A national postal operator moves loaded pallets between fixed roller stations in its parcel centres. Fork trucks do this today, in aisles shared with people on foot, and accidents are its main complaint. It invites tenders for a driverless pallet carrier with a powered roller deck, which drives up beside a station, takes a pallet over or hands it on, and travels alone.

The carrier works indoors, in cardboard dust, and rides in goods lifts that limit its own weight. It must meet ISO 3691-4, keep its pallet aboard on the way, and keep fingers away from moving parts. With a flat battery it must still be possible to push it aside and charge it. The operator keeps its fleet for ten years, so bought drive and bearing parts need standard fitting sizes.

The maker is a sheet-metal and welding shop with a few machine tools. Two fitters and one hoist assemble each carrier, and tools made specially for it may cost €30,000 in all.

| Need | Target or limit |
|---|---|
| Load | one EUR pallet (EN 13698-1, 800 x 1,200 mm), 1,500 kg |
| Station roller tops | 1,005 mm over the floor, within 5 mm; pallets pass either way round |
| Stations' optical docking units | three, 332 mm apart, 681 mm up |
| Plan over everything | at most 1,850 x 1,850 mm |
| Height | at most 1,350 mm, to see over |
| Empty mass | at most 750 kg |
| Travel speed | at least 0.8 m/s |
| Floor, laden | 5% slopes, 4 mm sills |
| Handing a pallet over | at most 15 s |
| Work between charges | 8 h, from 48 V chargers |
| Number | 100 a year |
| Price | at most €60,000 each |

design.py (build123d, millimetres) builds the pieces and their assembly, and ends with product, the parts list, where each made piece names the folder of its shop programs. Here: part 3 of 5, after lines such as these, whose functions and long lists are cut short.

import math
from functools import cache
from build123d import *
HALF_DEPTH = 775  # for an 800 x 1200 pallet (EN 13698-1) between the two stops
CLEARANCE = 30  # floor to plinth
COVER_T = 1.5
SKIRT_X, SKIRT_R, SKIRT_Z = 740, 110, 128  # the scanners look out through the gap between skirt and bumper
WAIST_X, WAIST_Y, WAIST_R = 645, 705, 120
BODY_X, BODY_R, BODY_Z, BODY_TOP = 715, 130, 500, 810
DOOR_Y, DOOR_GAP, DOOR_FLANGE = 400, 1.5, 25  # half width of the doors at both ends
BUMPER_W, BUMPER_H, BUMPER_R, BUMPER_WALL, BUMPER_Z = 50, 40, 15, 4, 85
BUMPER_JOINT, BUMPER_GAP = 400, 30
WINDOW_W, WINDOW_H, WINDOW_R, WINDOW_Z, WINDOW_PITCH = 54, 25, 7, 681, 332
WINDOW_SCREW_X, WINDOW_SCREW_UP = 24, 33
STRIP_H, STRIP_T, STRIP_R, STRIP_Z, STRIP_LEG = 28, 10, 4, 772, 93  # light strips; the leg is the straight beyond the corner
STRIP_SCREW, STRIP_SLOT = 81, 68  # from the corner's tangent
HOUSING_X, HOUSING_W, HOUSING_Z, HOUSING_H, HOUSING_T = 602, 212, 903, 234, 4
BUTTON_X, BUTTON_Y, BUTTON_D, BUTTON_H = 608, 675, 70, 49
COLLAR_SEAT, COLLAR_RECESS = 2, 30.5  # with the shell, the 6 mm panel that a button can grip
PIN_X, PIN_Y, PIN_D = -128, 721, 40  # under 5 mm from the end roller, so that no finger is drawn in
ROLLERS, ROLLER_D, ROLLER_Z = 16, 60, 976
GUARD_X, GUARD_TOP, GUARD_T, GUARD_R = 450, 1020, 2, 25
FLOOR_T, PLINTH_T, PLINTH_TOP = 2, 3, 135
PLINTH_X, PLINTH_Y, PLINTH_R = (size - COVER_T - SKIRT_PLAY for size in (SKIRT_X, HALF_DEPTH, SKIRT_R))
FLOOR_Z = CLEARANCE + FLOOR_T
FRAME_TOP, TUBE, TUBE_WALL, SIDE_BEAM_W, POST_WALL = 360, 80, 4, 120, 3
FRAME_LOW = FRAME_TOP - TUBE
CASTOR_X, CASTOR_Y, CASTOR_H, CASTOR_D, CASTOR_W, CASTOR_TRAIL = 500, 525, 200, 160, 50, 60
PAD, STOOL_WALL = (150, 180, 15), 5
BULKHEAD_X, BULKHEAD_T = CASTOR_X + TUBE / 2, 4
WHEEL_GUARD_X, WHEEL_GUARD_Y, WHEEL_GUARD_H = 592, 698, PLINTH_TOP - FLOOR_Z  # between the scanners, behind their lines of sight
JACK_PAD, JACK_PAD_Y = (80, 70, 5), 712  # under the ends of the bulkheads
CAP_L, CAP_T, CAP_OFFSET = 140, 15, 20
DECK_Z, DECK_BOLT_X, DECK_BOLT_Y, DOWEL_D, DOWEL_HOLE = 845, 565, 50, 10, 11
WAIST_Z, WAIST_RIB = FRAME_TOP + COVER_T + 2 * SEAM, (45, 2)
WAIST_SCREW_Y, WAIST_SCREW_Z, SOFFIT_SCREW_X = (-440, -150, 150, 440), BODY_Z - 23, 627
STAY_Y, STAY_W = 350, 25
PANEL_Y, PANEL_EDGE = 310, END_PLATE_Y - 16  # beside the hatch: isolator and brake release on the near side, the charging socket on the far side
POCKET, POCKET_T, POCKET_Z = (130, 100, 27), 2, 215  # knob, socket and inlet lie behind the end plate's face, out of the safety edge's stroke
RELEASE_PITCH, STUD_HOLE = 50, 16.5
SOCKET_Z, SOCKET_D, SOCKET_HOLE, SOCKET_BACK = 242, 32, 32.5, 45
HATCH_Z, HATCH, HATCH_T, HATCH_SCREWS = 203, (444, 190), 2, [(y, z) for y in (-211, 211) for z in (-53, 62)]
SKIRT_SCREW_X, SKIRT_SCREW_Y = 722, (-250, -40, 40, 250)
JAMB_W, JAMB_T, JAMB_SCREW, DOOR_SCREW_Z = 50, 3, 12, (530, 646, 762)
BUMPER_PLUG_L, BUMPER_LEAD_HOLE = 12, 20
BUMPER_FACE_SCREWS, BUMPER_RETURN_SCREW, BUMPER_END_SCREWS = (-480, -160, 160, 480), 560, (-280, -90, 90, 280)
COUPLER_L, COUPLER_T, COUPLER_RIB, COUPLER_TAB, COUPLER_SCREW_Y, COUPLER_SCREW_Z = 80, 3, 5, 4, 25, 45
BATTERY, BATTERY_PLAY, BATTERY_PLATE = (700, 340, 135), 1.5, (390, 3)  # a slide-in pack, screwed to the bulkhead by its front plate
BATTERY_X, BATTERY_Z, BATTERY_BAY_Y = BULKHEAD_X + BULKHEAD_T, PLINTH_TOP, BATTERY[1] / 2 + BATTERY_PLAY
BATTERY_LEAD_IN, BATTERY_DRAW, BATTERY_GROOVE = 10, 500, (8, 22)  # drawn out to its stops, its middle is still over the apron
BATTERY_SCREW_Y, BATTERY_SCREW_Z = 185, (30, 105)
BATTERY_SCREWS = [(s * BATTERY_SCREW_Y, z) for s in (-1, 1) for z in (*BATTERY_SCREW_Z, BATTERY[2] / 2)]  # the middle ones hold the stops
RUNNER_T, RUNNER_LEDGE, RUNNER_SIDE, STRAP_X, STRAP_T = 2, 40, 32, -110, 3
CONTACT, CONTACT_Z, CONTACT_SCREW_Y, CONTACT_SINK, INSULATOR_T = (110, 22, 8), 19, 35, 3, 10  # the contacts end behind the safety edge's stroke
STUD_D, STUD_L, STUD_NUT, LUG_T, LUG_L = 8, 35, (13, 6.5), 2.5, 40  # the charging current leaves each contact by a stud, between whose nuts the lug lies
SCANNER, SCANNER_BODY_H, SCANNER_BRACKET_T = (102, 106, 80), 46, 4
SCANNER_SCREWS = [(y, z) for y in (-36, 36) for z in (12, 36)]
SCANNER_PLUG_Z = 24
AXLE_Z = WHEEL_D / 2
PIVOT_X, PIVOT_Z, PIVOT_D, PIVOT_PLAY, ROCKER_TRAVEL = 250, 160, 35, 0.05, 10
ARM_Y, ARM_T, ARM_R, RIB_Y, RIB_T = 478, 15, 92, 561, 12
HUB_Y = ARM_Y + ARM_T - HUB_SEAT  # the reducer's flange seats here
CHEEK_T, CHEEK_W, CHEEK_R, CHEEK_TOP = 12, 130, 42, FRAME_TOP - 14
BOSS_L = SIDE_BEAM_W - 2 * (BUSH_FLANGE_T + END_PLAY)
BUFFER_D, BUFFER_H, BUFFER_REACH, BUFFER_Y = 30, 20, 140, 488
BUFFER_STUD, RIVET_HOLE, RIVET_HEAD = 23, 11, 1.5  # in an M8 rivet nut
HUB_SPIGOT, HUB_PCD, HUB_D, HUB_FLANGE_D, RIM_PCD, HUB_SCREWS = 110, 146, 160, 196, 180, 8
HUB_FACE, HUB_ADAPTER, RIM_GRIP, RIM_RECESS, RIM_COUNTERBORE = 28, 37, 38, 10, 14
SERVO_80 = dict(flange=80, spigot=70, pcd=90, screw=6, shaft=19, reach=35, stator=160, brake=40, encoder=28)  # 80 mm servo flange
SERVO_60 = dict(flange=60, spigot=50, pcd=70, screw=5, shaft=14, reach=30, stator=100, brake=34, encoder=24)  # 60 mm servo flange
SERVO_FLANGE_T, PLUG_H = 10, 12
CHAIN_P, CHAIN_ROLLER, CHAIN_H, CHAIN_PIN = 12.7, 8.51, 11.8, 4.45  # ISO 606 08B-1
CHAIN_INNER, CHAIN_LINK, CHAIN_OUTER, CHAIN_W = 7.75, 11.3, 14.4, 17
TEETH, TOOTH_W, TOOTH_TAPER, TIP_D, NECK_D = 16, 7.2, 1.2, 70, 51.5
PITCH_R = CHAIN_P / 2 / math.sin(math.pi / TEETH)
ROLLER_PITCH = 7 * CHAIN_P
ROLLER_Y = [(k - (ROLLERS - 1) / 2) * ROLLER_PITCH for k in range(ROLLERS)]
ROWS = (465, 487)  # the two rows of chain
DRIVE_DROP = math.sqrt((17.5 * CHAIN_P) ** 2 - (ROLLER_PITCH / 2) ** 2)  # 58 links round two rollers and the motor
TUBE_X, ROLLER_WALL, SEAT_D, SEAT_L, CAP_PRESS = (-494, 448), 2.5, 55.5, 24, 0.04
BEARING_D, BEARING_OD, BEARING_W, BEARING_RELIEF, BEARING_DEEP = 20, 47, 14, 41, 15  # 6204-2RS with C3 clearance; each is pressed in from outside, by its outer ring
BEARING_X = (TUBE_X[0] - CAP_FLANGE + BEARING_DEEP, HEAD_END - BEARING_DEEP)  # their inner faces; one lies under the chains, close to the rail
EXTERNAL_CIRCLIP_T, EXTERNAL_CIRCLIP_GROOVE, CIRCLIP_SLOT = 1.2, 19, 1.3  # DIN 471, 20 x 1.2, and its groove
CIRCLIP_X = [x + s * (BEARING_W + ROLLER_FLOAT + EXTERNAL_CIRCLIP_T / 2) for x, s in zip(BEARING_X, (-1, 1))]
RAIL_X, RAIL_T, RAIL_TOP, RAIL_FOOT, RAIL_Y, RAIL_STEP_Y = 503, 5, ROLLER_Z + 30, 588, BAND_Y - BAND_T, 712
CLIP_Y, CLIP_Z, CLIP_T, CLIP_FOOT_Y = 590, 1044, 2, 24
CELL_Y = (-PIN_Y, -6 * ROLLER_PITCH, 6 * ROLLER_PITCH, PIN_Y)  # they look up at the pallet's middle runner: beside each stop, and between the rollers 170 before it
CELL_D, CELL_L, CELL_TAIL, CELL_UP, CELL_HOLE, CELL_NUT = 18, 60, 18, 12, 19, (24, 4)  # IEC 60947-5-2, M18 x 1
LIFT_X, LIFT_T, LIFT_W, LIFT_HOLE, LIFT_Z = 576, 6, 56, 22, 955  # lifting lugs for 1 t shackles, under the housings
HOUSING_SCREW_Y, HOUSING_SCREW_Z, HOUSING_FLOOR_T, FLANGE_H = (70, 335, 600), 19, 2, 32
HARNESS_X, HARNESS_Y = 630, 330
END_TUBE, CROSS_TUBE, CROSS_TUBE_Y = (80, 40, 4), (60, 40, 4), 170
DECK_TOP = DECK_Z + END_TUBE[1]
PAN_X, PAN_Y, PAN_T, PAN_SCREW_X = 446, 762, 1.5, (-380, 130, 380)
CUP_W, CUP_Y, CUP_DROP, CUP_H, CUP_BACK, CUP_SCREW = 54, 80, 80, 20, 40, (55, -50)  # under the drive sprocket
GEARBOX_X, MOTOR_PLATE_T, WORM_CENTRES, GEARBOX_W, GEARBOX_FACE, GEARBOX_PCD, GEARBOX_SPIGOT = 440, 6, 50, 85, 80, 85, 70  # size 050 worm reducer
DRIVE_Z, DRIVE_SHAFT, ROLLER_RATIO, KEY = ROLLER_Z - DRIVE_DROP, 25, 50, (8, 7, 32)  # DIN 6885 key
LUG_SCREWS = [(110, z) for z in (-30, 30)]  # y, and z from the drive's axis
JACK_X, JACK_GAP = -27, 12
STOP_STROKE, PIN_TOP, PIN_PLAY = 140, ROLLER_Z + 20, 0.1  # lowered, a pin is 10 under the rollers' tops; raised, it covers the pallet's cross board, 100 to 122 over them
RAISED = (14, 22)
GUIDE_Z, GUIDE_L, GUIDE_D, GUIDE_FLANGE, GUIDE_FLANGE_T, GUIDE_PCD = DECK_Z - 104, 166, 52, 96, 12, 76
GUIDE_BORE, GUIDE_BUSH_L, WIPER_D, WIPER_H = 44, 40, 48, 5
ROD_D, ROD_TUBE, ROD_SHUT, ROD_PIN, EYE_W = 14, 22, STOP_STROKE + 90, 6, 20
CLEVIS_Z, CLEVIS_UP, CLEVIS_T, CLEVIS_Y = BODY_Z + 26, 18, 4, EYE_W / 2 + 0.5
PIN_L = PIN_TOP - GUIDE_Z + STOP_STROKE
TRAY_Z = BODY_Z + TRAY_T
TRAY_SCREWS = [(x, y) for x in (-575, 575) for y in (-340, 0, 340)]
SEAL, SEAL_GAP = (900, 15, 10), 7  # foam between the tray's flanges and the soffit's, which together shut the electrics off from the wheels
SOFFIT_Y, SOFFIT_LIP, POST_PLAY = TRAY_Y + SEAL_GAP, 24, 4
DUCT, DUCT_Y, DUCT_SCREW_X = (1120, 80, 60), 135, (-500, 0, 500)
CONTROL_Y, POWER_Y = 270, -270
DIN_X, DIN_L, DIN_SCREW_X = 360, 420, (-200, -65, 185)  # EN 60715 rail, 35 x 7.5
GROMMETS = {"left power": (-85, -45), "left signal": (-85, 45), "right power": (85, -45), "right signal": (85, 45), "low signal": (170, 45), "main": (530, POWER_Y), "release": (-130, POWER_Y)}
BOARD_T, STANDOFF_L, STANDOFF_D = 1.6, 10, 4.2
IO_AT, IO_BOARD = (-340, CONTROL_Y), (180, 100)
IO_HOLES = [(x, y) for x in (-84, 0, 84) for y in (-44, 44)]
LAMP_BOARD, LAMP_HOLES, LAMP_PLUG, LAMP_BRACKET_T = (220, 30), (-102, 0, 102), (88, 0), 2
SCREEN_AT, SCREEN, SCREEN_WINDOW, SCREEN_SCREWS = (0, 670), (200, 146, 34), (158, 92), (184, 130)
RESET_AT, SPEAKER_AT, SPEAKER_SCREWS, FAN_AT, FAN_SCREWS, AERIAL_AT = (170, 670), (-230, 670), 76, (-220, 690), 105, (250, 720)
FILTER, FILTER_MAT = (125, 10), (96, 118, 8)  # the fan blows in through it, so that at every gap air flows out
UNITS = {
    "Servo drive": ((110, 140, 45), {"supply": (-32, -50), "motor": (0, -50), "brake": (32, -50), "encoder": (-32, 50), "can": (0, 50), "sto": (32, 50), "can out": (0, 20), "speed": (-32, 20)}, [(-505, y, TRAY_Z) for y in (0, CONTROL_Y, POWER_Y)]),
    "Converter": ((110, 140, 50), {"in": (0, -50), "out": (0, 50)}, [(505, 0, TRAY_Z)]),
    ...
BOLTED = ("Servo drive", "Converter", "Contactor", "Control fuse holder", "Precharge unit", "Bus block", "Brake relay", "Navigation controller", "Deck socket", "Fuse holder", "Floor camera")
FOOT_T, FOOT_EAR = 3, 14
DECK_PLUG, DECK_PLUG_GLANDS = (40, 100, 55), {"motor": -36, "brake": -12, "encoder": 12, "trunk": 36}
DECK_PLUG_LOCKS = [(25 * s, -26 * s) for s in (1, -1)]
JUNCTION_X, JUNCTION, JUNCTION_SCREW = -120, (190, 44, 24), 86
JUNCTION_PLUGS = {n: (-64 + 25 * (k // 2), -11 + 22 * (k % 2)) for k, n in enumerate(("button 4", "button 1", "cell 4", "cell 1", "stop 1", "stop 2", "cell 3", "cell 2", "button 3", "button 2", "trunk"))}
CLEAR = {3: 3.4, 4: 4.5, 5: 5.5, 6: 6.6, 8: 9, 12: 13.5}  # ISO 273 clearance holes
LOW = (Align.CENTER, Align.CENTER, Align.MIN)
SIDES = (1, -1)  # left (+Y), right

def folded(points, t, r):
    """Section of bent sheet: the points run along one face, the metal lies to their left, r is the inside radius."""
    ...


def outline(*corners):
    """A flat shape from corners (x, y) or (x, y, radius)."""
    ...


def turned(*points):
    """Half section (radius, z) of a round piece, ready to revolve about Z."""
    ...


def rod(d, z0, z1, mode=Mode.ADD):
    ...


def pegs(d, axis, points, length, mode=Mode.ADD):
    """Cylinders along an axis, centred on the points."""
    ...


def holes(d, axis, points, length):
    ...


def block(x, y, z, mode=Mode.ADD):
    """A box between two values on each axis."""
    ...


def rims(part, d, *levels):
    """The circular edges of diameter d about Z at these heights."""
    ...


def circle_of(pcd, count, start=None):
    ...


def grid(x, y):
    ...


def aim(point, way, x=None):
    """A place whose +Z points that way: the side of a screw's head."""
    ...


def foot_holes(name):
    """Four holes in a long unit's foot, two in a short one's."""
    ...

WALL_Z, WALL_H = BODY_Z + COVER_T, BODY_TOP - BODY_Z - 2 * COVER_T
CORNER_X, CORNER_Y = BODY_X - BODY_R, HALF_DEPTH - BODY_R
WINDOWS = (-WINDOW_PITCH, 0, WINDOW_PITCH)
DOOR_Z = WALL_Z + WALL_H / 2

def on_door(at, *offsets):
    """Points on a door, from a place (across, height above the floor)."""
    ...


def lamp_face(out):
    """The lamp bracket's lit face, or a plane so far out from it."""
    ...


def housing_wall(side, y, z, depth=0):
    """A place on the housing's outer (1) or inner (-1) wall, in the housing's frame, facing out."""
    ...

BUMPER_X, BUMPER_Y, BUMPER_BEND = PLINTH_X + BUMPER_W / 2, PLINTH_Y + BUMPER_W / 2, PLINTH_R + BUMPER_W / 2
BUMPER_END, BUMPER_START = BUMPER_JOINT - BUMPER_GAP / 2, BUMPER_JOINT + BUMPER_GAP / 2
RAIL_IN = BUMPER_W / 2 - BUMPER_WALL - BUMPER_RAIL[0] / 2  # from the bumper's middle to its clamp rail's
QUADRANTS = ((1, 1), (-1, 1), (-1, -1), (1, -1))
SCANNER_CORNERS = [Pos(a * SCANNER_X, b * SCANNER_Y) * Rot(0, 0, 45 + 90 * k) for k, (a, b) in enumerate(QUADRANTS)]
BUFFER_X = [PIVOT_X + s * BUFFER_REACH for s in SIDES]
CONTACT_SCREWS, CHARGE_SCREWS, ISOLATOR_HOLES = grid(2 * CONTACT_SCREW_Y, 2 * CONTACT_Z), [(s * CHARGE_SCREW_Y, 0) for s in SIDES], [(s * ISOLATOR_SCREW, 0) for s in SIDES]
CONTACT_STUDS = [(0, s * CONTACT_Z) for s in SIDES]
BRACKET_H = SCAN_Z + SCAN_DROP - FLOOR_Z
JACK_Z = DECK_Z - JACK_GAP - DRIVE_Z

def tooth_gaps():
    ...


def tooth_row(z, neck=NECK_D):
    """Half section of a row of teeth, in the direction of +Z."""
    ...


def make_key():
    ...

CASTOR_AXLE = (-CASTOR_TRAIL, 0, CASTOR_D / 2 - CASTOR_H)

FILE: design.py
@cache
def make_castor_fork():
    leg = CASTOR_W / 2 + 5
    with BuildPart() as fork:
        rod(108, -30, -18.1)
        for s in SIDES:
            extrude(Plane.XZ.offset(s * leg) * outline((-44, -26), (38, -26), (CASTOR_AXLE[0] + 14, CASTOR_AXLE[2] - 22, 18), (CASTOR_AXLE[0] - 24, CASTOR_AXLE[2] - 22, 18)), 8, dir=(0, -s, 0))
        pegs(20, "Y", [CASTOR_AXLE], 2 * leg + 16)
        pegs(30, "Y", [(CASTOR_AXLE[0], s * (leg + 12), CASTOR_AXLE[2]) for s in SIDES], 8)
        rod(20.1, -30, 0, Mode.SUBTRACT)
    return fork.part


@cache
def make_castor_wheel():
    with BuildPart() as wheel:
        rod(CASTOR_D, -CASTOR_W / 2, CASTOR_W / 2)
        fillet(wheel.edges().filter_by(GeomType.CIRCLE), 6)
        for s in SIDES:
            rod(CASTOR_D - 44, *sorted((s * 8, s * CASTOR_W)), Mode.SUBTRACT)
        rod(56, -CASTOR_W / 2 - 4.8, CASTOR_W / 2 + 4.8)
        rod(20.1, -CASTOR_W, CASTOR_W, Mode.SUBTRACT)
    return wheel.part


def servo_plugs(m):
    """Power, brake and encoder sockets, on the motor's +X side; the flange is z = 0 and the shaft points to +Z."""
    x = 0.48 * m["flange"] + PLUG_H
    return {"motor": (x, 0, -0.6 * m["stator"]), "brake": (x, 0, -m["stator"] - m["brake"] / 2), "encoder": (x, 0, -m["stator"] - m["brake"] - m["encoder"] / 2)}


def servo_can(m, z0, z1, plug, d):
    """One length of the motor's eight-sided case, with its keyed socket."""
    with BuildSketch() as section:
        RegularPolygon(0.48 * m["flange"], 8, major_radius=False, rotation=22.5)
    extrude(Plane.XY.offset(z0) * section.sketch, z1 - z0)
    x, _, z = servo_plugs(m)[plug]
    pegs(d, "X", [(x - PLUG_H, 0, z)], 2 * PLUG_H)
    block((x - PLUG_H, x - 2), (0, d / 2 + 1.5), (z - 1.5, z + 1.5))


def make_servo_stator(m):
    with BuildPart() as stator:
        with BuildSketch():
            RectangleRounded(m["flange"], m["flange"], 6)
            with Locations(*circle_of(m["pcd"], 4)):
                Circle(CLEAR[m["screw"]] / 2, mode=Mode.SUBTRACT)
        extrude(amount=-SERVO_FLANGE_T)
        rod(m["spigot"] - 0.04, 0, 3)
        servo_can(m, -m["stator"], -SERVO_FLANGE_T, "motor", 20)
        rod(m["flange"] / 2 + 1, 20 - m["stator"], -24, Mode.SUBTRACT)
        rod(m["shaft"] + 1.1, -m["stator"], 3, Mode.SUBTRACT)
    return stator.part


def make_servo_rotor(m):
    d = m["shaft"]
    with BuildPart() as rotor:
        rod(d, 0, m["reach"])
        rod(d + 1, 4 - m["stator"] - m["brake"], 3)
        rod(m["flange"] / 2, 20.1 - m["stator"], -24.1)  # magnets
        rod(8, -m["stator"] - m["brake"] - 12, -m["stator"])
        block((0, d / 2 + 2), (-2.5, 2.5), (8, m["reach"] - 2))  # key
    return rotor.part


def make_servo_brake(m):
    with BuildPart() as brake:
        servo_can(m, -m["stator"] - m["brake"], -m["stator"], "brake", 14)
        rod(m["shaft"] + 1.1, -m["stator"] - m["brake"], -m["stator"], Mode.SUBTRACT)
    return brake.part


def make_servo_encoder(m):
    back = -m["stator"] - m["brake"]
    with BuildPart() as encoder:
        servo_can(m, back - m["encoder"], back, "encoder", 16)
        rod(8.1, back - 13, back, Mode.SUBTRACT)
    return encoder.part


def motor_socket(m, z):
    """The keyed bore of a reducer's input, for a motor whose flange is at z."""
    rod(m["shaft"], z, z + m["reach"] + 1, Mode.SUBTRACT)
    block((0, m["shaft"] / 2 + 2.2), (-2.5, 2.5), (z, z + m["reach"] + 1), Mode.SUBTRACT)


@cache
def make_hub_spindle():
    """Fixed part of the hub reducer: motor adapter, flange, spindle and planets. z = 0 seats on the rocker."""
    with BuildPart() as spindle:
        rod(HUB_SPIGOT - 0.1, -HUB_ADAPTER, 0)
        rod(170, 0, 12)
        rod(108, 12, 22)
        rod(100, 22, 62)
        pegs(50, "Z", [(x, y, 74) for x, y in circle_of(72, 3)], 24)
        chamfer(rims(spindle, HUB_SPIGOT - 0.1, -HUB_ADAPTER), 1)
        rod(SERVO_80["spigot"], -HUB_ADAPTER, 4 - HUB_ADAPTER, Mode.SUBTRACT)
        rod(40.1, -HUB_ADAPTER, 6, Mode.SUBTRACT)
        rod(18.1, 0, 62, Mode.SUBTRACT)
        holes(8, "Z", [(x, y, 6) for x, y in circle_of(HUB_PCD, HUB_SCREWS)], 12)
        holes(6, "Z", [(x, y, -HUB_ADAPTER) for x, y in circle_of(SERVO_80["pcd"], 4)], 28)
    return spindle.part


@cache
def make_hub_sun():
    with BuildPart() as sun:
        rod(40, 4 - HUB_ADAPTER, 5.9)
        rod(18, 0, 63)
        rod(21, 62.1, 89)
        motor_socket(SERVO_80, -HUB_ADAPTER)
    return sun.part


@cache
def make_hub_drum():
    """Turning part of the hub reducer: ring gear, wheel flange and end cover."""
    with BuildPart() as drum:
        rod(HUB_FLANGE_D, 13, HUB_FACE)
        rod(HUB_D - 0.1, HUB_FACE, 97)
        rod(HUB_D - 30, 97, 100)
        chamfer(rims(drum, HUB_D - 0.1, 97), 1.5)
        rod(140, 13, 62, Mode.SUBTRACT)
        rod(123, 62, 90, Mode.SUBTRACT)
        holes(8, "Z", [(x, y, HUB_FACE) for x, y in circle_of(RIM_PCD, HUB_SCREWS)], 30)
        holes(9, "Z", [(x, y, 100) for x, y in circle_of(80, 8)], 8)
        pegs(7, "Z", [(x, y, 97.5) for x, y in circle_of(80, 8)], 3)  # screws of the end cover
    return drum.part


WORM_AT = aim((-GEARBOX_W / 2, GEARBOX_FACE, -WORM_CENTRES), (0, -1, 0), (-1, 0, 0))  # the roller motor's flange, in the gearbox's frame


@cache
def make_gearbox_case():
    """Its mounting face is x = 0, and its output turns about X."""
    x, z = -GEARBOX_W / 2, -WORM_CENTRES
    with BuildPart() as case:
        extrude(Plane.YZ * outline((-60, -84, 8), (60, -84, 8), (60, 60, 8), (-60, 60, 8)), GEARBOX_W, dir=(-1, 0, 0))
        pegs(GEARBOX_SPIGOT, "X", [(1.5, 0, 0)], 3)
        block((x - 32, x + 32), (60, GEARBOX_FACE), (z - 32, z + 32))
        holes(82, "X", [(x, 0, 0)], 24.2)
        holes(32.1, "X", [(x + 8, 0, 0)], GEARBOX_W)
        holes(18.1, "Y", [(x, GEARBOX_FACE, z)], 2 * (GEARBOX_FACE + 44))
        holes(28.2, "Y", [(x, GEARBOX_FACE, z)], 70)
        holes(SERVO_60["spigot"], "Y", [(x, GEARBOX_FACE, z)], 8)
        holes(8, "X", [(0, a, b) for a, b in circle_of(GEARBOX_PCD, 4)], 28)
        holes(5, "Y", [(x + a, GEARBOX_FACE, z + b) for a, b in circle_of(SERVO_60["pcd"], 4)], 28)
    return case.part


@cache
def make_gearbox_worm():
    with BuildPart() as worm:
        rod(28, 3.1, 34.9)
        rod(18, 4, GEARBOX_FACE + 43.9)
        motor_socket(SERVO_60, 0)
    return worm.part


KEY_X, KEY_FLOOR = ROWS[0] - GEARBOX_X + 13.5, DRIVE_SHAFT / 2 - 4


@cache
def make_gearbox_output():
    x, shoulder = -GEARBOX_W / 2, ROWS[0] - TOOTH_W / 2 - GEARBOX_X
    with BuildPart() as output:
        pegs(81, "X", [(x, 0, 0)], 24)  # worm wheel
        pegs(32, "X", [((shoulder - 75) / 2, 0, 0)], shoulder + 75)
        pegs(DRIVE_SHAFT, "X", [(shoulder + 17.5, 0, 0)], 35)
        with Locations((KEY_X, 0, KEY_FLOOR)):
            add(make_key(), mode=Mode.SUBTRACT)
    return output.part


SPROCKET_HUB, SPROCKET_HUB_D = 30.4, 50


@cache
def make_drive_sprocket():
    """A tooth and the keyway lie on +X."""
    with BuildPart() as sprocket:
        revolve(turned((0, -TOOTH_W / 2), *tooth_row(0, SPROCKET_HUB_D), (SPROCKET_HUB_D / 2, SPROCKET_HUB), (0, SPROCKET_HUB)), Axis.Z)
        extrude(Rot(0, 0, 180 / TEETH) * tooth_gaps(), TOOTH_W, both=True, mode=Mode.SUBTRACT)
        rod(DRIVE_SHAFT, -TOOTH_W, SPROCKET_HUB, Mode.SUBTRACT)
        block((0, KEY_FLOOR + KEY[1] + 0.3), (-KEY[0] / 2, KEY[0] / 2), (-TOOTH_W, SPROCKET_HUB), Mode.SUBTRACT)
        holes(6, "X", [(SPROCKET_HUB_D / 2, 0, 14)], SPROCKET_HUB_D - 10)
    return sprocket.part


def chain(*centres):
    """A closed chain, anticlockwise round equal sprockets."""
    ends = [(Vector(a), Vector(b)) for a, b in zip(centres, centres[1:] + centres[:1])]
    heads = [math.atan2((b - a).Y, (b - a).X) for a, b in ends]
    pins, s = [], 0
    for (a, b), head, then in zip(ends, heads, heads[1:] + heads[:1]):
        out = lambda h: Vector(math.sin(h), -math.cos(h)) * PITCH_R
        run, wrap = (b - a).length / CHAIN_P, (then - head) % math.tau / math.tau * TEETH
        while s < run + wrap - 1e-6:
            pins.append(a + out(head) + (b - a) * (s / run) if s < run else b + out(head + (s - run) * math.tau / TEETH))
            s += 1
        s -= run + wrap
    links = [Location((p + q) / 2, math.degrees(math.atan2(q.Y - p.Y, q.X - p.X))) for p, q in zip(pins, pins[1:] + pins[:1])]
    with BuildPart() as loop:
        for first, z0, z1 in ((0, CHAIN_INNER, CHAIN_LINK), (1, CHAIN_LINK, CHAIN_OUTER)):
            with BuildSketch(Plane.XY.offset(z0 / 2), Plane.XY.offset(-z1 / 2)):
                with Locations(*links[first::2]):
                    RectangleRounded(CHAIN_P + CHAIN_H, CHAIN_H, CHAIN_H / 2 - 1)
            extrude(amount=(z1 - z0) / 2)
        pegs(CHAIN_ROLLER, "Z", pins, CHAIN_INNER)
        pegs(CHAIN_PIN, "Z", pins, CHAIN_W)
    return loop.part


@cache
def make_roller_chain():
    return chain((0, 0), (ROLLER_PITCH, 0))


@cache
def make_drive_chain():
    return chain((ROLLER_PITCH / 2, DRIVE_DROP), (-ROLLER_PITCH / 2, DRIVE_DROP), (0, 0))


ACTUATOR_MOTOR_X = -40
ACTUATOR_PLUG = (ACTUATOR_MOTOR_X, 30, 30)


@cache
def make_actuator_case():
    """The rear eye is the origin, the rod points to +Z and the motor stands at -X."""
    with BuildPart() as case:
        with BuildSketch(Plane.XY.offset(14)):
            with Locations((ACTUATOR_MOTOR_X / 2, 0)):
                SlotCenterToCenter(-ACTUATOR_MOTOR_X, 44)
        extrude(amount=30)
        block((-10, 10), (-EYE_W / 2, EYE_W / 2), (0, 14))
        pegs(20, "Y", [(0, 0, 0)], EYE_W)
        rod(ROD_TUBE, 44, ROD_SHUT - 12)
        pegs(34, "Z", [(ACTUATOR_MOTOR_X, 0, 74)], 60)
        pegs(12, "Y", [(ACTUATOR_PLUG[0], s * (ACTUATOR_PLUG[1] - 10), ACTUATOR_PLUG[2]) for s in SIDES], 10)  # a socket each side
        rod(ROD_D + 0.2, 43, ROD_SHUT, Mode.SUBTRACT)
        holes(ROD_PIN + 0.2, "Y", [(0, 0, 0)], 2 * EYE_W)
    return case.part


@cache
def make_actuator_rod():
    with BuildPart() as push:
        rod(ROD_D, 44, ROD_SHUT)
        rod(ROD_TUBE, ROD_SHUT - 10, ROD_SHUT + 10)
        chamfer(rims(push, ROD_TUBE, ROD_SHUT + 10), 1.5)
        holes(ROD_PIN + 0.1, "X", [(0, 0, ROD_SHUT)], 2 * ROD_TUBE)
    return push.part

def sockets(points, z, d=12, high=PLUG_H):
    """Keyed plugs in their sockets, standing on z."""
    pegs(d, "Z", [(x, y, z + high / 2) for x, y in points], high)
    with Locations(*[(x + d / 2, y, z) for x, y in points]):
        Box(3, 3, high - 2, align=LOW)


@cache
def make_unit(name):
    """A cased unit: bolted through its foot, or clipped on the rail."""
    (l, w, h), plugs, _ = UNITS[name]
    with BuildPart() as unit:
        with BuildSketch():
            RectangleRounded(l, w, min(l, w) / 2 - 1 if name == "Contactor" else 4)
        extrude(amount=h)
        if name in ("Servo drive", "Converter", "Navigation controller"):  # cooling ribs
            with Locations(*[(s * l / 2, 0, z) for s in SIDES for z in range(10, h - 4, 8)]):
                Box(12, w - 16, 4, mode=Mode.SUBTRACT)
        if name in BOLTED:
            with BuildSketch():
                RectangleRounded(l, w + 2 * FOOT_EAR, 4)
                with Locations(*foot_holes(name)):
                    Circle(CLEAR[4] / 2, mode=Mode.SUBTRACT)
            extrude(amount=FOOT_T)
        else:  # hooks under the rail's lips
            for s in SIDES:
                extrude(Plane.YZ * outline((s * 17.6, 0), (s * 21, 0), (s * 21, -3.5), (s * 18.5, -3.5), (s * 17, -1.5), (s * 17, -1.1), (s * 17.6, -1.1)), l / 2 - 6, both=True)
        if name == "Floor camera":
            rod(48, 0, 70, Mode.SUBTRACT)  # lens hood with its ring light
        if name == "Deck socket":
            block((-16, 16), (-46, 46), (h - 15, h), Mode.SUBTRACT)
            holes(4, "Z", [(x, y, h) for x, y in DECK_PLUG_LOCKS], 20)
        sockets(plugs.values(), h)
    return unit.part


@cache
def make_deck_plug():
    with BuildPart() as plug:
        Box(*DECK_PLUG, align=LOW)
        fillet(plug.edges().filter_by(Axis.Z), 6)
        block((-15.9, 15.9), (-45.9, 45.9), (-14, 0))
        with BuildSketch():  # ears of the locking screws
            with Locations(*DECK_PLUG_LOCKS):
                Rectangle(12, 10)
                Circle(CLEAR[4] / 2, mode=Mode.SUBTRACT)
        extrude(amount=4)
        sockets([(0, y) for y in DECK_PLUG_GLANDS.values()], DECK_PLUG[2], 16)
    return plug.part


@cache
def make_junction_box():
    with BuildPart() as box:
        Box(*JUNCTION, align=LOW)
        fillet(box.edges().filter_by(Axis.Z), 6)
        sockets(JUNCTION_PLUGS.values(), JUNCTION[2])
        holes(CLEAR[4], "Z", [(s * JUNCTION_SCREW, 0, 0) for s in SIDES], 3 * JUNCTION[2])
    return box.part


@cache
def make_din_rail():
    with BuildPart() as rail:
        extrude(Plane.YZ * outline((-17.5, 7.5), (-17.5, 6.5), (-13.5, 6.5), (-13.5, 0), (13.5, 0), (13.5, 6.5), (17.5, 6.5), (17.5, 7.5), (12.5, 7.5), (12.5, 1), (-12.5, 1), (-12.5, 7.5)), DIN_L / 2, both=True)
        holes(CLEAR[4], "Z", [(x, 0, 0) for x in DIN_SCREW_X], 4)
    return rail.part


@cache
def make_cable_duct():
    with BuildPart() as duct:
        Box(*DUCT, align=LOW)
        block((-DUCT[0], DUCT[0]), (2 - DUCT[1] / 2, DUCT[1] / 2 - 2), (2, DUCT[2]), Mode.SUBTRACT)
        with Locations((0, 0, 14)), GridLocations(40, 0, DUCT[0] // 40, 1):
            Box(10, DUCT[1], DUCT[2], align=LOW, mode=Mode.SUBTRACT)
        holes(CLEAR[4], "Z", [(x, 0, 0) for x in DUCT_SCREW_X], 6)
    return duct.part


BATTERY_PLUGS = {name: (y, BATTERY[2] / 2) for name, y in {"plus": -130, "minus": -90, "charge plus": 80, "charge minus": 115, "data": 150}.items()} | {"socket": (115, SOCKET_Z - BATTERY_Z)}


@cache
def make_battery():
    """Its front plate seats on z = 0, and it stands on y = 0."""
    (l, w, h), (wide, t) = BATTERY, BATTERY_PLATE
    with BuildPart() as battery:
        with BuildSketch():
            RectangleRounded(w, h, BATTERY_LEAD_IN + 2, align=(Align.CENTER, Align.MIN))
        extrude(amount=-l)
        chamfer(battery.faces().sort_by()[0].edges(), BATTERY_LEAD_IN)
        block((-wide / 2, wide / 2), (0, h), (0, t))
        for s in SIDES:  # the stops meet the ends of these grooves
            block((s * (w / 2 - BATTERY_GROOVE[0]), s * wide), ((h - BATTERY_GROOVE[1]) / 2, (h + BATTERY_GROOVE[1]) / 2), (-BATTERY_DRAW, t), Mode.SUBTRACT)
        holes(CLEAR[6], "Z", [(x, y, 0) for x, y in BATTERY_SCREWS], 3 * t)
        sockets(BATTERY_PLUGS.values(), t, 22)
        extrude(Plane.XZ.offset(-h / 2) * folded([(-50, t), (-50, t + 28), (50, t + 28), (50, t)], 6, 8), 8, both=True)  # grip
    return battery.part


@cache
def make_isolator_body():
    """z = 0 lies on the back of its panel."""
    with BuildPart() as body:
        block((-44, 44), (-28, 28), (-45, 0))
        rod(31, 0, POCKET_T + 3)
        rod(10.1, -20, 10, Mode.SUBTRACT)
        pegs(16, "Z", [(s * 22, 0, -45 - PLUG_H / 2) for s in SIDES], PLUG_H)
        holes(5, "Z", [(x, y, 0) for x, y in ISOLATOR_HOLES], 24)
    return body.part


@cache
def make_isolator_knob():
    with BuildPart() as knob:
        rod(10, -19, POCKET_T + 4)
        rod(30, POCKET_T + 3.1, POCKET_T + 10)
        block((-5, 5), (-14, 14), (POCKET_T + 10, POCKET_T + 26))
    return knob.part


@cache
def make_scanner():
    """Its back is x = 0."""
    l, w, h = SCANNER
    with BuildPart() as scanner:
        extrude(outline((0, -w / 2, 4), (l, -w / 2, 44), (l, w / 2, 44), (0, w / 2, 4)), SCANNER_BODY_H, dir=(0, 0, 1))
        pegs(14, "X", [(0, 0, SCANNER_PLUG_Z)], 2 * PLUG_H)
        holes(5, "X", [(0, y, z) for y, z in SCANNER_SCREWS], 20)
    return scanner.part


@cache
def make_scanner_window():
    with BuildPart() as window:
        with Locations((SCANNER[0] - 44, 0, SCANNER_BODY_H)):
            Cone(36, 42, SCANNER[2] - SCANNER_BODY_H, align=LOW)
    return window.part


@cache
def make_docking_sensor():
    """About the middle of its window; z = 0 lies on the back of the panel, and +Y is up."""
    with BuildPart() as sensor:
        block((-35, 35), (-18, WINDOW_SCREW_UP + 10), (-30, 0))
        pegs(12, "Y", [(0, -18 - PLUG_H / 2, -16)], PLUG_H)
        holes(4, "Z", [(s * WINDOW_SCREW_X, WINDOW_SCREW_UP, 0) for s in SIDES], 20)
    return sensor.part


@cache
def make_docking_lens():
    with BuildPart() as lens:
        extrude(outline((-22, 0), (22, 0), (22, 11.5, 8), (-22, 11.5, 8)), 1, dir=(0, 0, 1))
    return lens.part


@cache
def make_photocell():
    """It looks along +Z from z = 0."""
    with BuildPart() as cell:
        rod(CELL_D, -CELL_L, 0)
        rod(12, -CELL_L - CELL_TAIL, -CELL_L)
    return cell.part


BUTTON_BACK = 58


@cache
def make_button_body():
    """A 22 mm device; z = 0 lies on the panel's face."""
    with BuildPart() as body:
        rod(29.5, 0, 11)
        rod(22, -22, 0)
        rod(18.2, -6, 11, Mode.SUBTRACT)
    return body.part


@cache
def make_button_contacts():
    with BuildPart() as contacts:
        block((-15, 15), (-15, 15), (-28, -22))
        block((-10, 10), (-19, 19), (8 - BUTTON_BACK, -28))
        pegs(10, "Z", [(0, 0, 4 - BUTTON_BACK)], 8)
    return contacts.part


@cache
def make_stop_button_head():
    with BuildPart() as head:
        rod(BUTTON_D, 9, BUTTON_H)
        fillet(rims(head, BUTTON_D, BUTTON_H), 6)
        rod(BUTTON_D - 8, 0, 20, Mode.SUBTRACT)
        rod(18, 0, 20)
    return head.part


@cache
def make_reset_button_cap():
    with BuildPart() as cap:
        rod(18, -5.9, 11.5)
    return cap.part


@cache
def make_release_socket():
    """For the lead of the brake release button; its four pins keep the 24 V supply's plug out. z = 0 lies on the panel's face."""
    with BuildPart() as socket:
        rod(24, 0, 10)
        chamfer(rims(socket, 24, 10), 1.5)
        rod(16, -16, 0)
        rod(14, 2, 10, Mode.SUBTRACT)
        pegs(2, "Z", [(x, y, 5) for x, y in grid(6, 6)], 6)
        block((-1, 1), (5.5, 7.5), (2, 10))  # key
    return socket.part


@cache
def make_release_inlet():
    """z = 0 lies on the panel's face."""
    with BuildPart() as inlet:
        rod(24, 0, 10)
        chamfer(rims(inlet, 24, 10), 1.5)
        rod(16, -16, 0)
        rod(14, 2, 10, Mode.SUBTRACT)
        pegs(2, "Z", [(s * 3.5, 0, 5) for s in SIDES], 6)
        block((-1, 1), (5.5, 7.5), (2, 10))  # key
    return inlet.part


@cache
def make_charging_socket():
    """z = 0 lies on the panel's face."""
    with BuildPart() as socket:
        rod(44, 0, 10)
        chamfer(rims(socket, 44, 10), 2)
        rod(SOCKET_D, -20, 0)
        rod(28, -SOCKET_BACK, -20)
        rod(26, -12, 10, Mode.SUBTRACT)
        pegs(5, "Z", [(s * 6.5, 0, -4) for s in SIDES], 16)
        pegs(2, "Z", [(0, -7, -6)], 12)  # pilot: it makes last and breaks first
        block((-1.5, 1.5), (11, 14), (-12, 10))  # key
    return socket.part


@cache
def make_screen():
    """z = 0 lies on the back of the door."""
    l, w, h = SCREEN
    with BuildPart() as screen:
        block((-l / 2, l / 2), (-w / 2, w / 2), (-h, 0))
        block((1 - SCREEN_WINDOW[0] / 2, SCREEN_WINDOW[0] / 2 - 1), (1 - SCREEN_WINDOW[1] / 2, SCREEN_WINDOW[1] / 2 - 1), (0, COVER_T))
        sockets([(s * 30, -40) for s in SIDES], -h - PLUG_H)
        holes(4, "Z", [(x, y, 0) for x, y in grid(*SCREEN_SCREWS)], 20)
    return screen.part


@cache
def make_speaker():
    with BuildPart() as speaker:
        block((-45, 45), (-45, 45), (-42, 0))
        with Locations((0, 0, -12)):
            Cone(12, 36, 12, align=LOW, mode=Mode.SUBTRACT)
        sockets([(0, 0)], -42 - PLUG_H)
        holes(4, "Z", [(x, y, 0) for x, y in grid(SPEAKER_SCREWS, SPEAKER_SCREWS)], 20)
    return speaker.part


@cache
def make_fan_frame():
    """z = 0 lies on the back of the door."""
    with BuildPart() as frame:
        with BuildSketch():
            RectangleRounded(120, 120, 6)
            Circle(58, mode=Mode.SUBTRACT)
        extrude(amount=-25)
        for turn in (0, 90):
            with Locations(Location((0, 0, -25), (0, 0, turn))):
                Box(118, 4, 3, align=LOW)
        rod(42, -25, -22)
        rod(4, -22, -6)
        holes(CLEAR[4], "Z", [(x, y, 0) for x, y in grid(FAN_SCREWS, FAN_SCREWS)], 60)
    return frame.part


@cache
def make_fan_rotor():
    with BuildPart() as rotor:
        rod(42, -21.8, -2)
        with Locations(*[Rot(0, 0, 360 / 7 * k) * Location((36, 0, -12), (40, 0, 0)) for k in range(7)]):
            Box(38, 24, 1.5)
        rod(4.1, -22, -5.9, Mode.SUBTRACT)
    return rotor.part


@cache
def make_filter_frame():
    """z = 0 lies on the door's face; the mat is drawn out upward."""
    (side, t), (w, h, thick) = FILTER, FILTER_MAT
    with BuildPart() as frame:
        with BuildSketch():
            RectangleRounded(side, side, 6)
            with GridLocations(0, 10, 1, 11):
                Rectangle(w - 6, 8, mode=Mode.SUBTRACT)
        extrude(amount=t)
        block((-w / 2, w / 2), (-h / 2, side), (0, thick), Mode.SUBTRACT)
        holes(CLEAR[4], "Z", grid(FAN_SCREWS, FAN_SCREWS), 3 * t)
    return frame.part


@cache
def make_pad(size):
    """Filter mat and foam strip."""
    with BuildPart() as pad:
        Box(*size, align=LOW)
    return pad.part


@cache
def make_aerial():
    with BuildPart() as aerial:
        rod(54, 0, 18)
        fillet(rims(aerial, 54, 18), 10)
        rod(16, -16, 0)
    return aerial.part


# ---------------------------------------------------------------- places
HALVES = [Rot(0, 0, 0), Rot(0, 0, 180)]  # near and far, or +X and -X
CORNERS = [Pos(a * CORNER_X, b * CORNER_Y, STRIP_Z) * Rot(0, 0, 90 * k) for k, (a, b) in enumerate(QUADRANTS)]
UP, DOWN = (0, 0, 1), (0, 0, -1)
FLIP = Rot(180, 0, 0)
HUBS = [aim((0, s * HUB_Y, AXLE_Z), (0, s, 0), UP) for s in SIDES]  # +Z outward, +X up
WHEEL_MOTORS = [h * Pos(0, 0, -HUB_ADAPTER) for h in HUBS]
PIVOTS = [aim((PIVOT_X, s * (CASTOR_Y + SIDE_BEAM_W / 2 + CHEEK_T), PIVOT_Z), (0, s, 0), UP) for s in SIDES]
CASTORS = [Pos(a * CASTOR_X, b * CASTOR_Y, CASTOR_H) for a in SIDES for b in SIDES]  # the first two ride on the rockers
POSTS = [h * Pos(CASTOR_X, s * CASTOR_Y, 0) for h in HALVES for s in SIDES]
HATCHES = [h * aim((PLINTH_X, 0, HATCH_Z), (1, 0, 0), (0, 1, 0)) for h in HALVES]  # battery, charging
BATTERY_AT = aim((BATTERY_X, 0, BATTERY_Z), (1, 0, 0), (0, 1, 0))
DOORS = [h * aim((BODY_X - COVER_T, 0, DOOR_Z), (1, 0, 0), (0, 1, 0)) for h in HALVES]  # controls, fan
SCANNERS = [c * Pos(0, 0, FLOOR_Z + BRACKET_H) * FLIP for c in SCANNER_CORNERS]
ISOLATOR, RELEASE_POCKET = (aim((s * (PLINTH_X - PLINTH_T - POCKET[2]), -PANEL_Y, POCKET_Z), (s, 0, 0), (0, s, 0)) for s in SIDES)
RELEASE, INLET = (RELEASE_POCKET * Pos(-s * RELEASE_PITCH / 2, 0, POCKET_T) for s in SIDES)
SOCKET = aim((PLINTH_X, PANEL_Y, SOCKET_Z), (1, 0, 0), (0, 1, 0))
SENSORS = [h * aim((x, COVER_T - HALF_DEPTH, WINDOW_Z), (0, -1, 0), (1, 0, 0)) for h in HALVES for x in WINDOWS]
HOUSINGS = [h * Pos(HOUSING_X, 0, HOUSING_Z) for h in HALVES]
CELLS = [Pos(0, y, DECK_TOP + PAN_T + CELL_UP) for y in CELL_Y]
BUTTONS = [h * Pos(BUTTON_X, s * BUTTON_Y, HOUSING_Z + HOUSING_H + COLLAR_SEAT) for h in HALVES for s in (-1, 1)]
ROLLER_AXES = [aim((0, y, ROLLER_Z), (1, 0, 0), UP) for y in ROLLER_Y]
GEARBOX = Pos(GEARBOX_X, 0, DRIVE_Z)
DRIVE_SPROCKET = aim((ROWS[0], 0, DRIVE_Z), (1, 0, 0), UP)
LOOPS = [k for k in range(ROLLERS - 1) if k != ROLLERS // 2 - 1]  # the first roller of each short chain
STOPS = [Pos(PIN_X, s * PIN_Y, 0) for s in (-1, 1)]  # near, far
JUNCTION_AT = aim((JUNCTION_X, -CROSS_TUBE_Y, DECK_Z), DOWN, (1, 0, 0))
DECK_PLUG_AT = Pos(UNITS["Deck socket"][2][0]) * Pos(0, 0, UNITS["Deck socket"][0][2])
IO_PLACE = Pos(*IO_AT, BODY_Z + STANDOFF_L)


def upright(x, y, z, t):
    """A flat piece of thickness t that stands in the XZ plane, between |y| and |y| + t."""
    return aim((x, y + t if y > 0 else y, z), (0, -1, 0), (1, 0, 0))


def door_place(k, at, out=0):
    return DOORS[k] * Pos(*on_door(at)[0], out)


def spread(frames, points, z=0, flip=False):
    """Places at the points (x, y) of each frame, at height z in it."""
    return [f * Pos(x, y, z) * (FLIP if flip else Location()) for f in frames for x, y in points]


def level(points, z, way=UP):
    return [aim((x, y, z), way) for x, y in points]


def both(*places):
    return [h * p for h in HALVES for p in places]


HOUSING_FIXINGS = [*(h * housing_wall(1, s * y, HOUSING_SCREW_Z) for h in HOUSINGS for s in SIDES for y in HOUSING_SCREW_Y),
                   *(h * housing_wall(-1, s * CLIP_Y, CLIP_Z - HOUSING_Z) for h in HOUSINGS for s in (-1, 1))]
RESET = door_place(0, RESET_AT, COVER_T)
AT = {
    "Floor plate": [Pos(0, 0, CLEARANCE)],
    "Plinth": both(Pos(0, 0, CLEARANCE)),
    "Battery rail": both(Pos(0, 0, FLOOR_Z)),
    "Wheel guard": [upright(0, s * WHEEL_GUARD_Y, FLOOR_Z, FLOOR_T) for s in SIDES],
    "Bulkhead": both(aim((BULKHEAD_X, 0, FLOOR_Z), (1, 0, 0), (0, 1, 0))),
    "Cross beam": both(Pos(CASTOR_X, 0, FRAME_TOP - TUBE / 2)),
    "Side beam": [Pos(0, s * CASTOR_Y, FRAME_TOP - TUBE / 2) for s in SIDES],
    "Pivot cheek": [upright(PIVOT_X, s * y, PIVOT_Z, CHEEK_T) for s in SIDES for y in (CASTOR_Y - SIDE_BEAM_W / 2 - CHEEK_T, CASTOR_Y + SIDE_BEAM_W / 2)],
    "Castor stool": [c * Pos(0, 0, PAD[2]) for c in CASTORS[2:]],
    "Castor pad": CASTORS,
    "Post": [p * Pos(0, 0, FRAME_TOP) for p in POSTS],
    "Post cap": [p * Pos(0, 0, DECK_Z - CAP_T) for p in POSTS],
    "Waist rail": both(Pos(0, 0, BODY_Z)),
    "End plate": [Pos(PLINTH_X, 0, PLINTH_TOP)],
    "Rear end plate": [HALVES[1] * Pos(PLINTH_X, 0, PLINTH_TOP)],
    "Isolator pocket": [ISOLATOR],
    "Release pocket": [RELEASE_POCKET],
    "End stay": both(*[Pos(BATTERY_X, s * STAY_Y, FRAME_TOP) for s in SIDES]),
    "Battery apron": [Pos(BATTERY_X, 0, BATTERY_Z)],
    "Jack pad": both(*[Pos(BULKHEAD_X + BULKHEAD_T / 2, s * JACK_PAD_Y, CLEARANCE - JACK_PAD[2]) for s in SIDES]),
    "Deck dowel": both(Pos(DECK_BOLT_X, CASTOR_Y, DECK_Z - 13)),
    "Face bumper": both(Pos(0, 0, BUMPER_Z)),
    "Face bumper rail": both(Pos(0, 0, BUMPER_Z)),
    "End bumper": both(Pos(BUMPER_X, 0, BUMPER_Z)),
    "End bumper rail": both(Pos(BUMPER_X - RAIL_IN, 0, BUMPER_Z)),
    "Bumper plug": both(Pos(-BUMPER_X, -BUMPER_START - BUMPER_PLUG_L / 2, BUMPER_Z) * Rot(0, 0, 180), Pos(BUMPER_X, BUMPER_PLUG_L / 2 - BUMPER_END, BUMPER_Z)),
    "Plinth grommet": both(*[aim((PLINTH_X - PLINTH_T, s * BUMPER_JOINT, BUMPER_Z), (-1, 0, 0), UP) for s in SIDES]),
    "Bumper coupler": both(*[Pos(PLINTH_X, s * BUMPER_JOINT, BUMPER_Z) for s in SIDES]),
    "Rivet nut": (RIVET_NUTS := level([(x, s * BUFFER_Y) for s in SIDES for x in BUFFER_X], FRAME_LOW, DOWN)),
    "Buffer stud": (BUFFERS := spread(RIVET_NUTS, [(0, 0)], RIVET_HEAD)),
    "Buffer rubber": BUFFERS,
    "Rocker arm": [upright(PIVOT_X, ARM_Y, PIVOT_Z, ARM_T)],
    "Rocker arm B": [upright(PIVOT_X, -ARM_Y, PIVOT_Z, ARM_T)],
    "Rocker rib": [upright(PIVOT_X, s * RIB_Y, PIVOT_Z, RIB_T) for s in SIDES],
    "Rocker boss": [aim((PIVOT_X, s * (CASTOR_Y - BOSS_L / 2), PIVOT_Z), (0, s, 0)) for s in SIDES],
    "Rocker bush": [aim((PIVOT_X, s * (CASTOR_Y - e * BOSS_L / 2), PIVOT_Z), (0, s * e, 0)) for s in SIDES for e in SIDES],
    "Pivot pin": PIVOTS,
    "Pin keeper": [p * Rot(0, 0, -90) for p in PIVOTS],
    **dict.fromkeys(("Hub spindle", "Hub sun", "Hub drum", "Hub seal"), HUBS),
    **dict.fromkeys(("Hub bearing inner ring", "Hub bearing outer ring"), [h * Pos(0, 0, z) for h in HUBS for z in (22, 43)]),
    **dict.fromkeys(("Wheel motor stator", "Wheel motor rotor", "Wheel motor brake", "Wheel motor encoder"), WHEEL_MOTORS),
    **dict.fromkeys(("Wheel rim", "Wheel tread"), [h * Pos(0, 0, HUB_FACE) for h in HUBS]),
    **dict.fromkeys(("Castor plate", "Castor fork"), CASTORS),
    "Castor wheel": [c * aim(CASTOR_AXLE, (0, 1, 0)) for c in CASTORS],
    "Battery": [BATTERY_AT],
    "Battery strap": [Pos(STRAP_X, 0, BATTERY_Z)],
    "Battery stop": [BATTERY_AT * Location((s * BATTERY_SCREW_Y, BATTERY[2] / 2, 0), (0, 0, 90 - 90 * s)) for s in SIDES],
    "Battery hatch": HATCHES[:1],
    **dict.fromkeys(("Isolator body", "Isolator knob"), [ISOLATOR]),
    "Release socket": [RELEASE],
    "Release inlet": [INLET],
    "Release inlet nut": [p * Pos(0, 0, -POCKET_T - 5) for p in (RELEASE, INLET)],
    "Charging socket": [SOCKET],
    "Charging socket nut": [SOCKET * Pos(0, 0, -PLINTH_T - 6)],
    "Charging hatch": HATCHES[1:],
    "Charge block": [CHARGER := HATCHES[1] * Pos(0, 0, HATCH_T)],
    "Charge contact": spread([CHARGER], CONTACT_STUDS, INSULATOR_T - CONTACT_SINK),
    "Charge stud": spread([CHARGER], CONTACT_STUDS, INSULATOR_T - CONTACT_SINK + CONTACT[2] - 1, True),
    "Stud nut": [*spread([CHARGER], CONTACT_STUDS, 0, True), *spread([CHARGER], CONTACT_STUDS, -STUD_NUT[1] - LUG_T, True)],
    "Charge lug": [CHARGER * aim((x, y, -STUD_NUT[1]), DOWN, (-s, 0, 0)) for s, (x, y) in zip(SIDES, CONTACT_STUDS)],
    **dict.fromkeys(("Scanner bracket", "Scanner", "Scanner window"), SCANNERS),
    "Electrics tray": [Pos(0, 0, BODY_Z)],
    "Tray washer": (TRAY_FIXINGS := level(TRAY_SCREWS, TRAY_Z)),
    "Grommet": [*level(GROMMETS.values(), TRAY_Z), *both(*level([(HARNESS_X, s * HARNESS_Y) for s in SIDES], HOUSING_Z))],
    "Cable duct": [Pos(0, s * DUCT_Y, TRAY_Z) for s in SIDES],
    "DIN rail": [Pos(DIN_X, CONTROL_Y, TRAY_Z)],
    **{name: [Pos(p) for p in unit[2]] for name, unit in UNITS.items()},
    "IO board": [IO_PLACE],
    "Standoff": [*spread([IO_PLACE], IO_HOLES, -STANDOFF_L), *spread([c * lamp_face(0) for c in CORNERS], [(x, 0) for x in LAMP_HOLES], -LAMP_BRACKET_T)],
    "Skirt": both(Pos(0, 0, SKIRT_Z)),
    "Skirt top": both(Pos(0, 0, FRAME_TOP)),
    "Skirt washer": (SKIRT_FIXINGS := both(*level([(SKIRT_SCREW_X, y) for y in SKIRT_SCREW_Y], FRAME_TOP + COVER_T))),
    "Waist": both(Pos(0, 0, WAIST_Z)),
    "Waist rib": both(Pos(0, COVER_T - WAIST_Y, (WAIST_Z + BODY_Z) / 2)),
    "Soffit": both(Pos(0, 0, BODY_Z)),
    "Soffit seal": both(aim((0, -SOFFIT_Y, BODY_Z + SOFFIT_LIP - 2 - SEAL[1] / 2), (0, 1, 0), (1, 0, 0))),
    "Soffit washer": (SOFFIT_FIXINGS := both(*level([(SOFFIT_SCREW_X, y) for y in WAIST_SCREW_Y], WALL_Z))),
    "Body panel": both(Pos(0, 0, WALL_Z)),
    "Shoulder": both(Pos(0, 0, BODY_TOP - COVER_T)),
    "Neck": both(Pos(0, 0, BODY_TOP)),
    "Jamb": both(*[aim((s * (BODY_X - COVER_T - JAMB_T * (s > 0)), -DOOR_Y, DOOR_Z), (1, 0, 0), (0, 1, 0)) for s in SIDES]),
    **dict.fromkeys(("Light strip", "Lamp bracket"), CORNERS),
    "Lamp board": (LAMPS := [c * lamp_face(STANDOFF_L - LAMP_BRACKET_T) for c in CORNERS]),
    **dict.fromkeys(("Docking sensor", "Docking lens"), SENSORS),
    "Control door": DOORS[:1],
    "Fan door": DOORS[1:],
    "Door washer": (DOOR_FIXINGS := spread(DOORS, [(s * (DOOR_Y - JAMB_SCREW), z - DOOR_Z) for s in SIDES for z in DOOR_SCREW_Z], COVER_T)),
    "Screen": [door_place(0, SCREEN_AT)],
    "Speaker": [door_place(0, SPEAKER_AT)],
    **dict.fromkeys(("Reset button body", "Reset button cap", "Reset button contacts"), [RESET]),
    "Reset button nut": [RESET * Pos(0, 0, -COVER_T - 6)],
    **dict.fromkeys(("Fan frame", "Fan rotor"), [door_place(1, FAN_AT)]),
    **dict.fromkeys(("Filter frame", "Filter mat"), [door_place(1, FAN_AT, COVER_T)]),
    "Fan nut": spread([door_place(1, FAN_AT)], grid(FAN_SCREWS, FAN_SCREWS), -25, True),
    "Aerial": [door_place(1, AERIAL_AT, COVER_T)],
    "Aerial nut": [door_place(1, AERIAL_AT) * FLIP],
    "Deck rail": both(Pos(RAIL_X, 0, DECK_Z)),
    "End tube": [Pos(0, s * PIN_Y, DECK_Z + END_TUBE[1] / 2) for s in (-1, 1)],
    "Guide pad": [s * Pos(0, 0, DECK_TOP) for s in STOPS],
    "Cross tube": [Pos(0, s * CROSS_TUBE_Y, DECK_Z + CROSS_TUBE[1] / 2) for s in (-1, 1)],
    "Motor lug": [aim((GEARBOX_X + MOTOR_PLATE_T * (1 + (s < 0)), 0, DRIVE_Z), (s, 0, 0), (0, s, 0)) for s in SIDES],
    "Deck band": both(Pos(0, 0, DECK_Z)),
    "Housing floor": HOUSINGS,
    "Lifting lug": both(*[aim((LIFT_X, s * CASTOR_Y, DECK_Z + RAIL_T), (1, 0, 0), (0, 1, 0)) for s in SIDES]),
    "Chain trough": [Pos(0, 0, DECK_TOP)],
    "Oil cup": [GEARBOX * Pos(MOTOR_PLATE_T, 0, -CUP_DROP)],
    **dict.fromkeys(("Motor plate", "Gearbox case", "Gearbox output"), [GEARBOX]),
    **dict.fromkeys(("Gearbox worm", "Roller motor stator", "Roller motor rotor", "Roller motor brake", "Roller motor encoder"), [GEARBOX * WORM_AT]),
    "Drive key": [GEARBOX * Pos(KEY_X, 0, KEY_FLOOR)],
    "Drive sprocket": [DRIVE_SPROCKET],
    "Lug washer": (LUGS := [aim((GEARBOX_X + 2 * MOTOR_PLATE_T, s * y, DRIVE_Z + z), (1, 0, 0)) for s in SIDES for y, z in LUG_SCREWS]),
    "Jack nut": (JACKS := level([(GEARBOX_X + JACK_X, s * CROSS_TUBE_Y) for s in SIDES], DRIVE_Z + JACK_Z - MOTOR_PLATE_T, DOWN)),
    **dict.fromkeys(("Roller tube", "Roller axle"), ROLLER_AXES),
    "Roller sprocket": [r * Pos(0, 0, TUBE_X[1]) for r in ROLLER_AXES],
    "Roller cap": [r * Pos(0, 0, TUBE_X[0]) for r in ROLLER_AXES],
    **dict.fromkeys(("Roller bearing inner ring", "Roller bearing outer ring"), [r * Pos(0, 0, z) for r in ROLLER_AXES for z in (BEARING_X[0] - BEARING_W, BEARING_X[1])]),
    "Circlip": [r * Pos(0, 0, z - EXTERNAL_CIRCLIP_T / 2) for r in ROLLER_AXES for z in CIRCLIP_X],
    "Roller chain": [aim((ROWS[1 - k % 2], ROLLER_Y[k], ROLLER_Z), (1, 0, 0), (0, 1, 0)) for k in LOOPS],
    "Drive chain": [aim((ROWS[0], 0, DRIVE_Z), (1, 0, 0), (0, 1, 0))],
    "Axle keeper": both(Pos(RAIL_X + RAIL_T, 0, ROLLER_Z)),
    "Guard": both(Pos(GUARD_X, 0, ROLLER_Z)),
    "Drip pan": [Pos(0, 0, DECK_TOP)],
    "Sill": both(Pos(0, -PIN_Y, DECK_Z)),
    "Stop guide": [s * Pos(0, 0, GUIDE_Z) for s in STOPS],
    "Guide bush": [s * Pos(0, 0, GUIDE_Z + z) for s in STOPS for z in (0, GUIDE_L - WIPER_H - GUIDE_BUSH_L)],
    "Wiper": [s * Pos(0, 0, GUIDE_Z + GUIDE_L - WIPER_H) for s in STOPS],
    "Stop pin": [s * Pos(0, 0, PIN_TOP - PIN_L + up) for s, up in zip(STOPS, RAISED)],

    "Rod pin": [s * aim((-18, 0, CLEVIS_Z + ROD_SHUT + up), (1, 0, 0)) for s, up in zip(STOPS, RAISED)],
    "Actuator case": [s * Pos(0, 0, CLEVIS_Z) for s in STOPS],
    "Actuator rod": [s * Pos(0, 0, CLEVIS_Z + up) for s, up in zip(STOPS, RAISED)],
    "Actuator cradle": [s * Pos(0, 0, DECK_Z) for s in STOPS],
    "Clevis lug": [s * upright(0, e * CLEVIS_Y, CLEVIS_Z, CLEVIS_T) for s in STOPS for e in SIDES],
    "Clevis nut": [s * aim((0, -CLEVIS_Y - CLEVIS_T, CLEVIS_Z), (0, -1, 0)) for s in STOPS],
    "Junction box": [JUNCTION_AT],
    "Deck plug": [DECK_PLUG_AT],
    "Housing clip": [h * Pos(0, s * CLIP_Y, 0) for h in HOUSINGS for s in (-1, 1)],
    "Photocell": CELLS,
    "Photocell nut": [Pos(0, y, z) for y in CELL_Y for z in ((DECK_Z if abs(y) == PIN_Y else DECK_TOP) - CELL_NUT[1], DECK_TOP + PAN_T)],
    "Housing A": HOUSINGS,
    "Housing B": both(Pos(-HOUSING_X, 0, HOUSING_Z)),
    "Button collar": [b * Pos(0, 0, -COLLAR_SEAT) for b in BUTTONS],
    **dict.fromkeys(("Stop button body", "Stop button head", "Stop button contacts"), BUTTONS),
    "Stop button nut": [b * Pos(0, 0, -COLLAR_SEAT - HOUSING_T - 6) for b in BUTTONS],
}


def round_corner(back, z, out):
    """A screw in each wall beside a corner: so far from the tangent, with its head outside or inside."""
    r, way = (BODY_R, 1) if out else (BODY_R - COVER_T, -1)
    return [c * p for c in CORNERS for p in (aim((-back, r, z - STRIP_Z), (0, way, 0)), aim((r, -back, z - STRIP_Z), (way, 0, 0)))]


AT["Strip washer"] = round_corner(STRIP_SCREW, STRIP_Z, False)
CAP, BUTTON = "ISO4762", "ISO7380"
SCREWS = {  # standard, diameter, length, places; those without a lock nut go in with medium threadlocker, but for those in acrylic or ABS
    "Bumper screw": (BUTTON, 5, 16, both(*[aim((x, PLINTH_T - PLINTH_Y, BUMPER_Z), (0, 1, 0)) for x in BUMPER_FACE_SCREWS],
                                         *[aim((PLINTH_X - PLINTH_T, y, BUMPER_Z), (-1, 0, 0)) for y in (-BUMPER_RETURN_SCREW, BUMPER_RETURN_SCREW, *BUMPER_END_SCREWS)])),
    "Coupler screw": (BUTTON, 4, 10, [c * aim((COUPLER_TAB, s * COUPLER_SCREW_Y, COUPLER_SCREW_Z - BUMPER_Z), (1, 0, 0)) for c in AT["Bumper coupler"] for s in SIDES]),
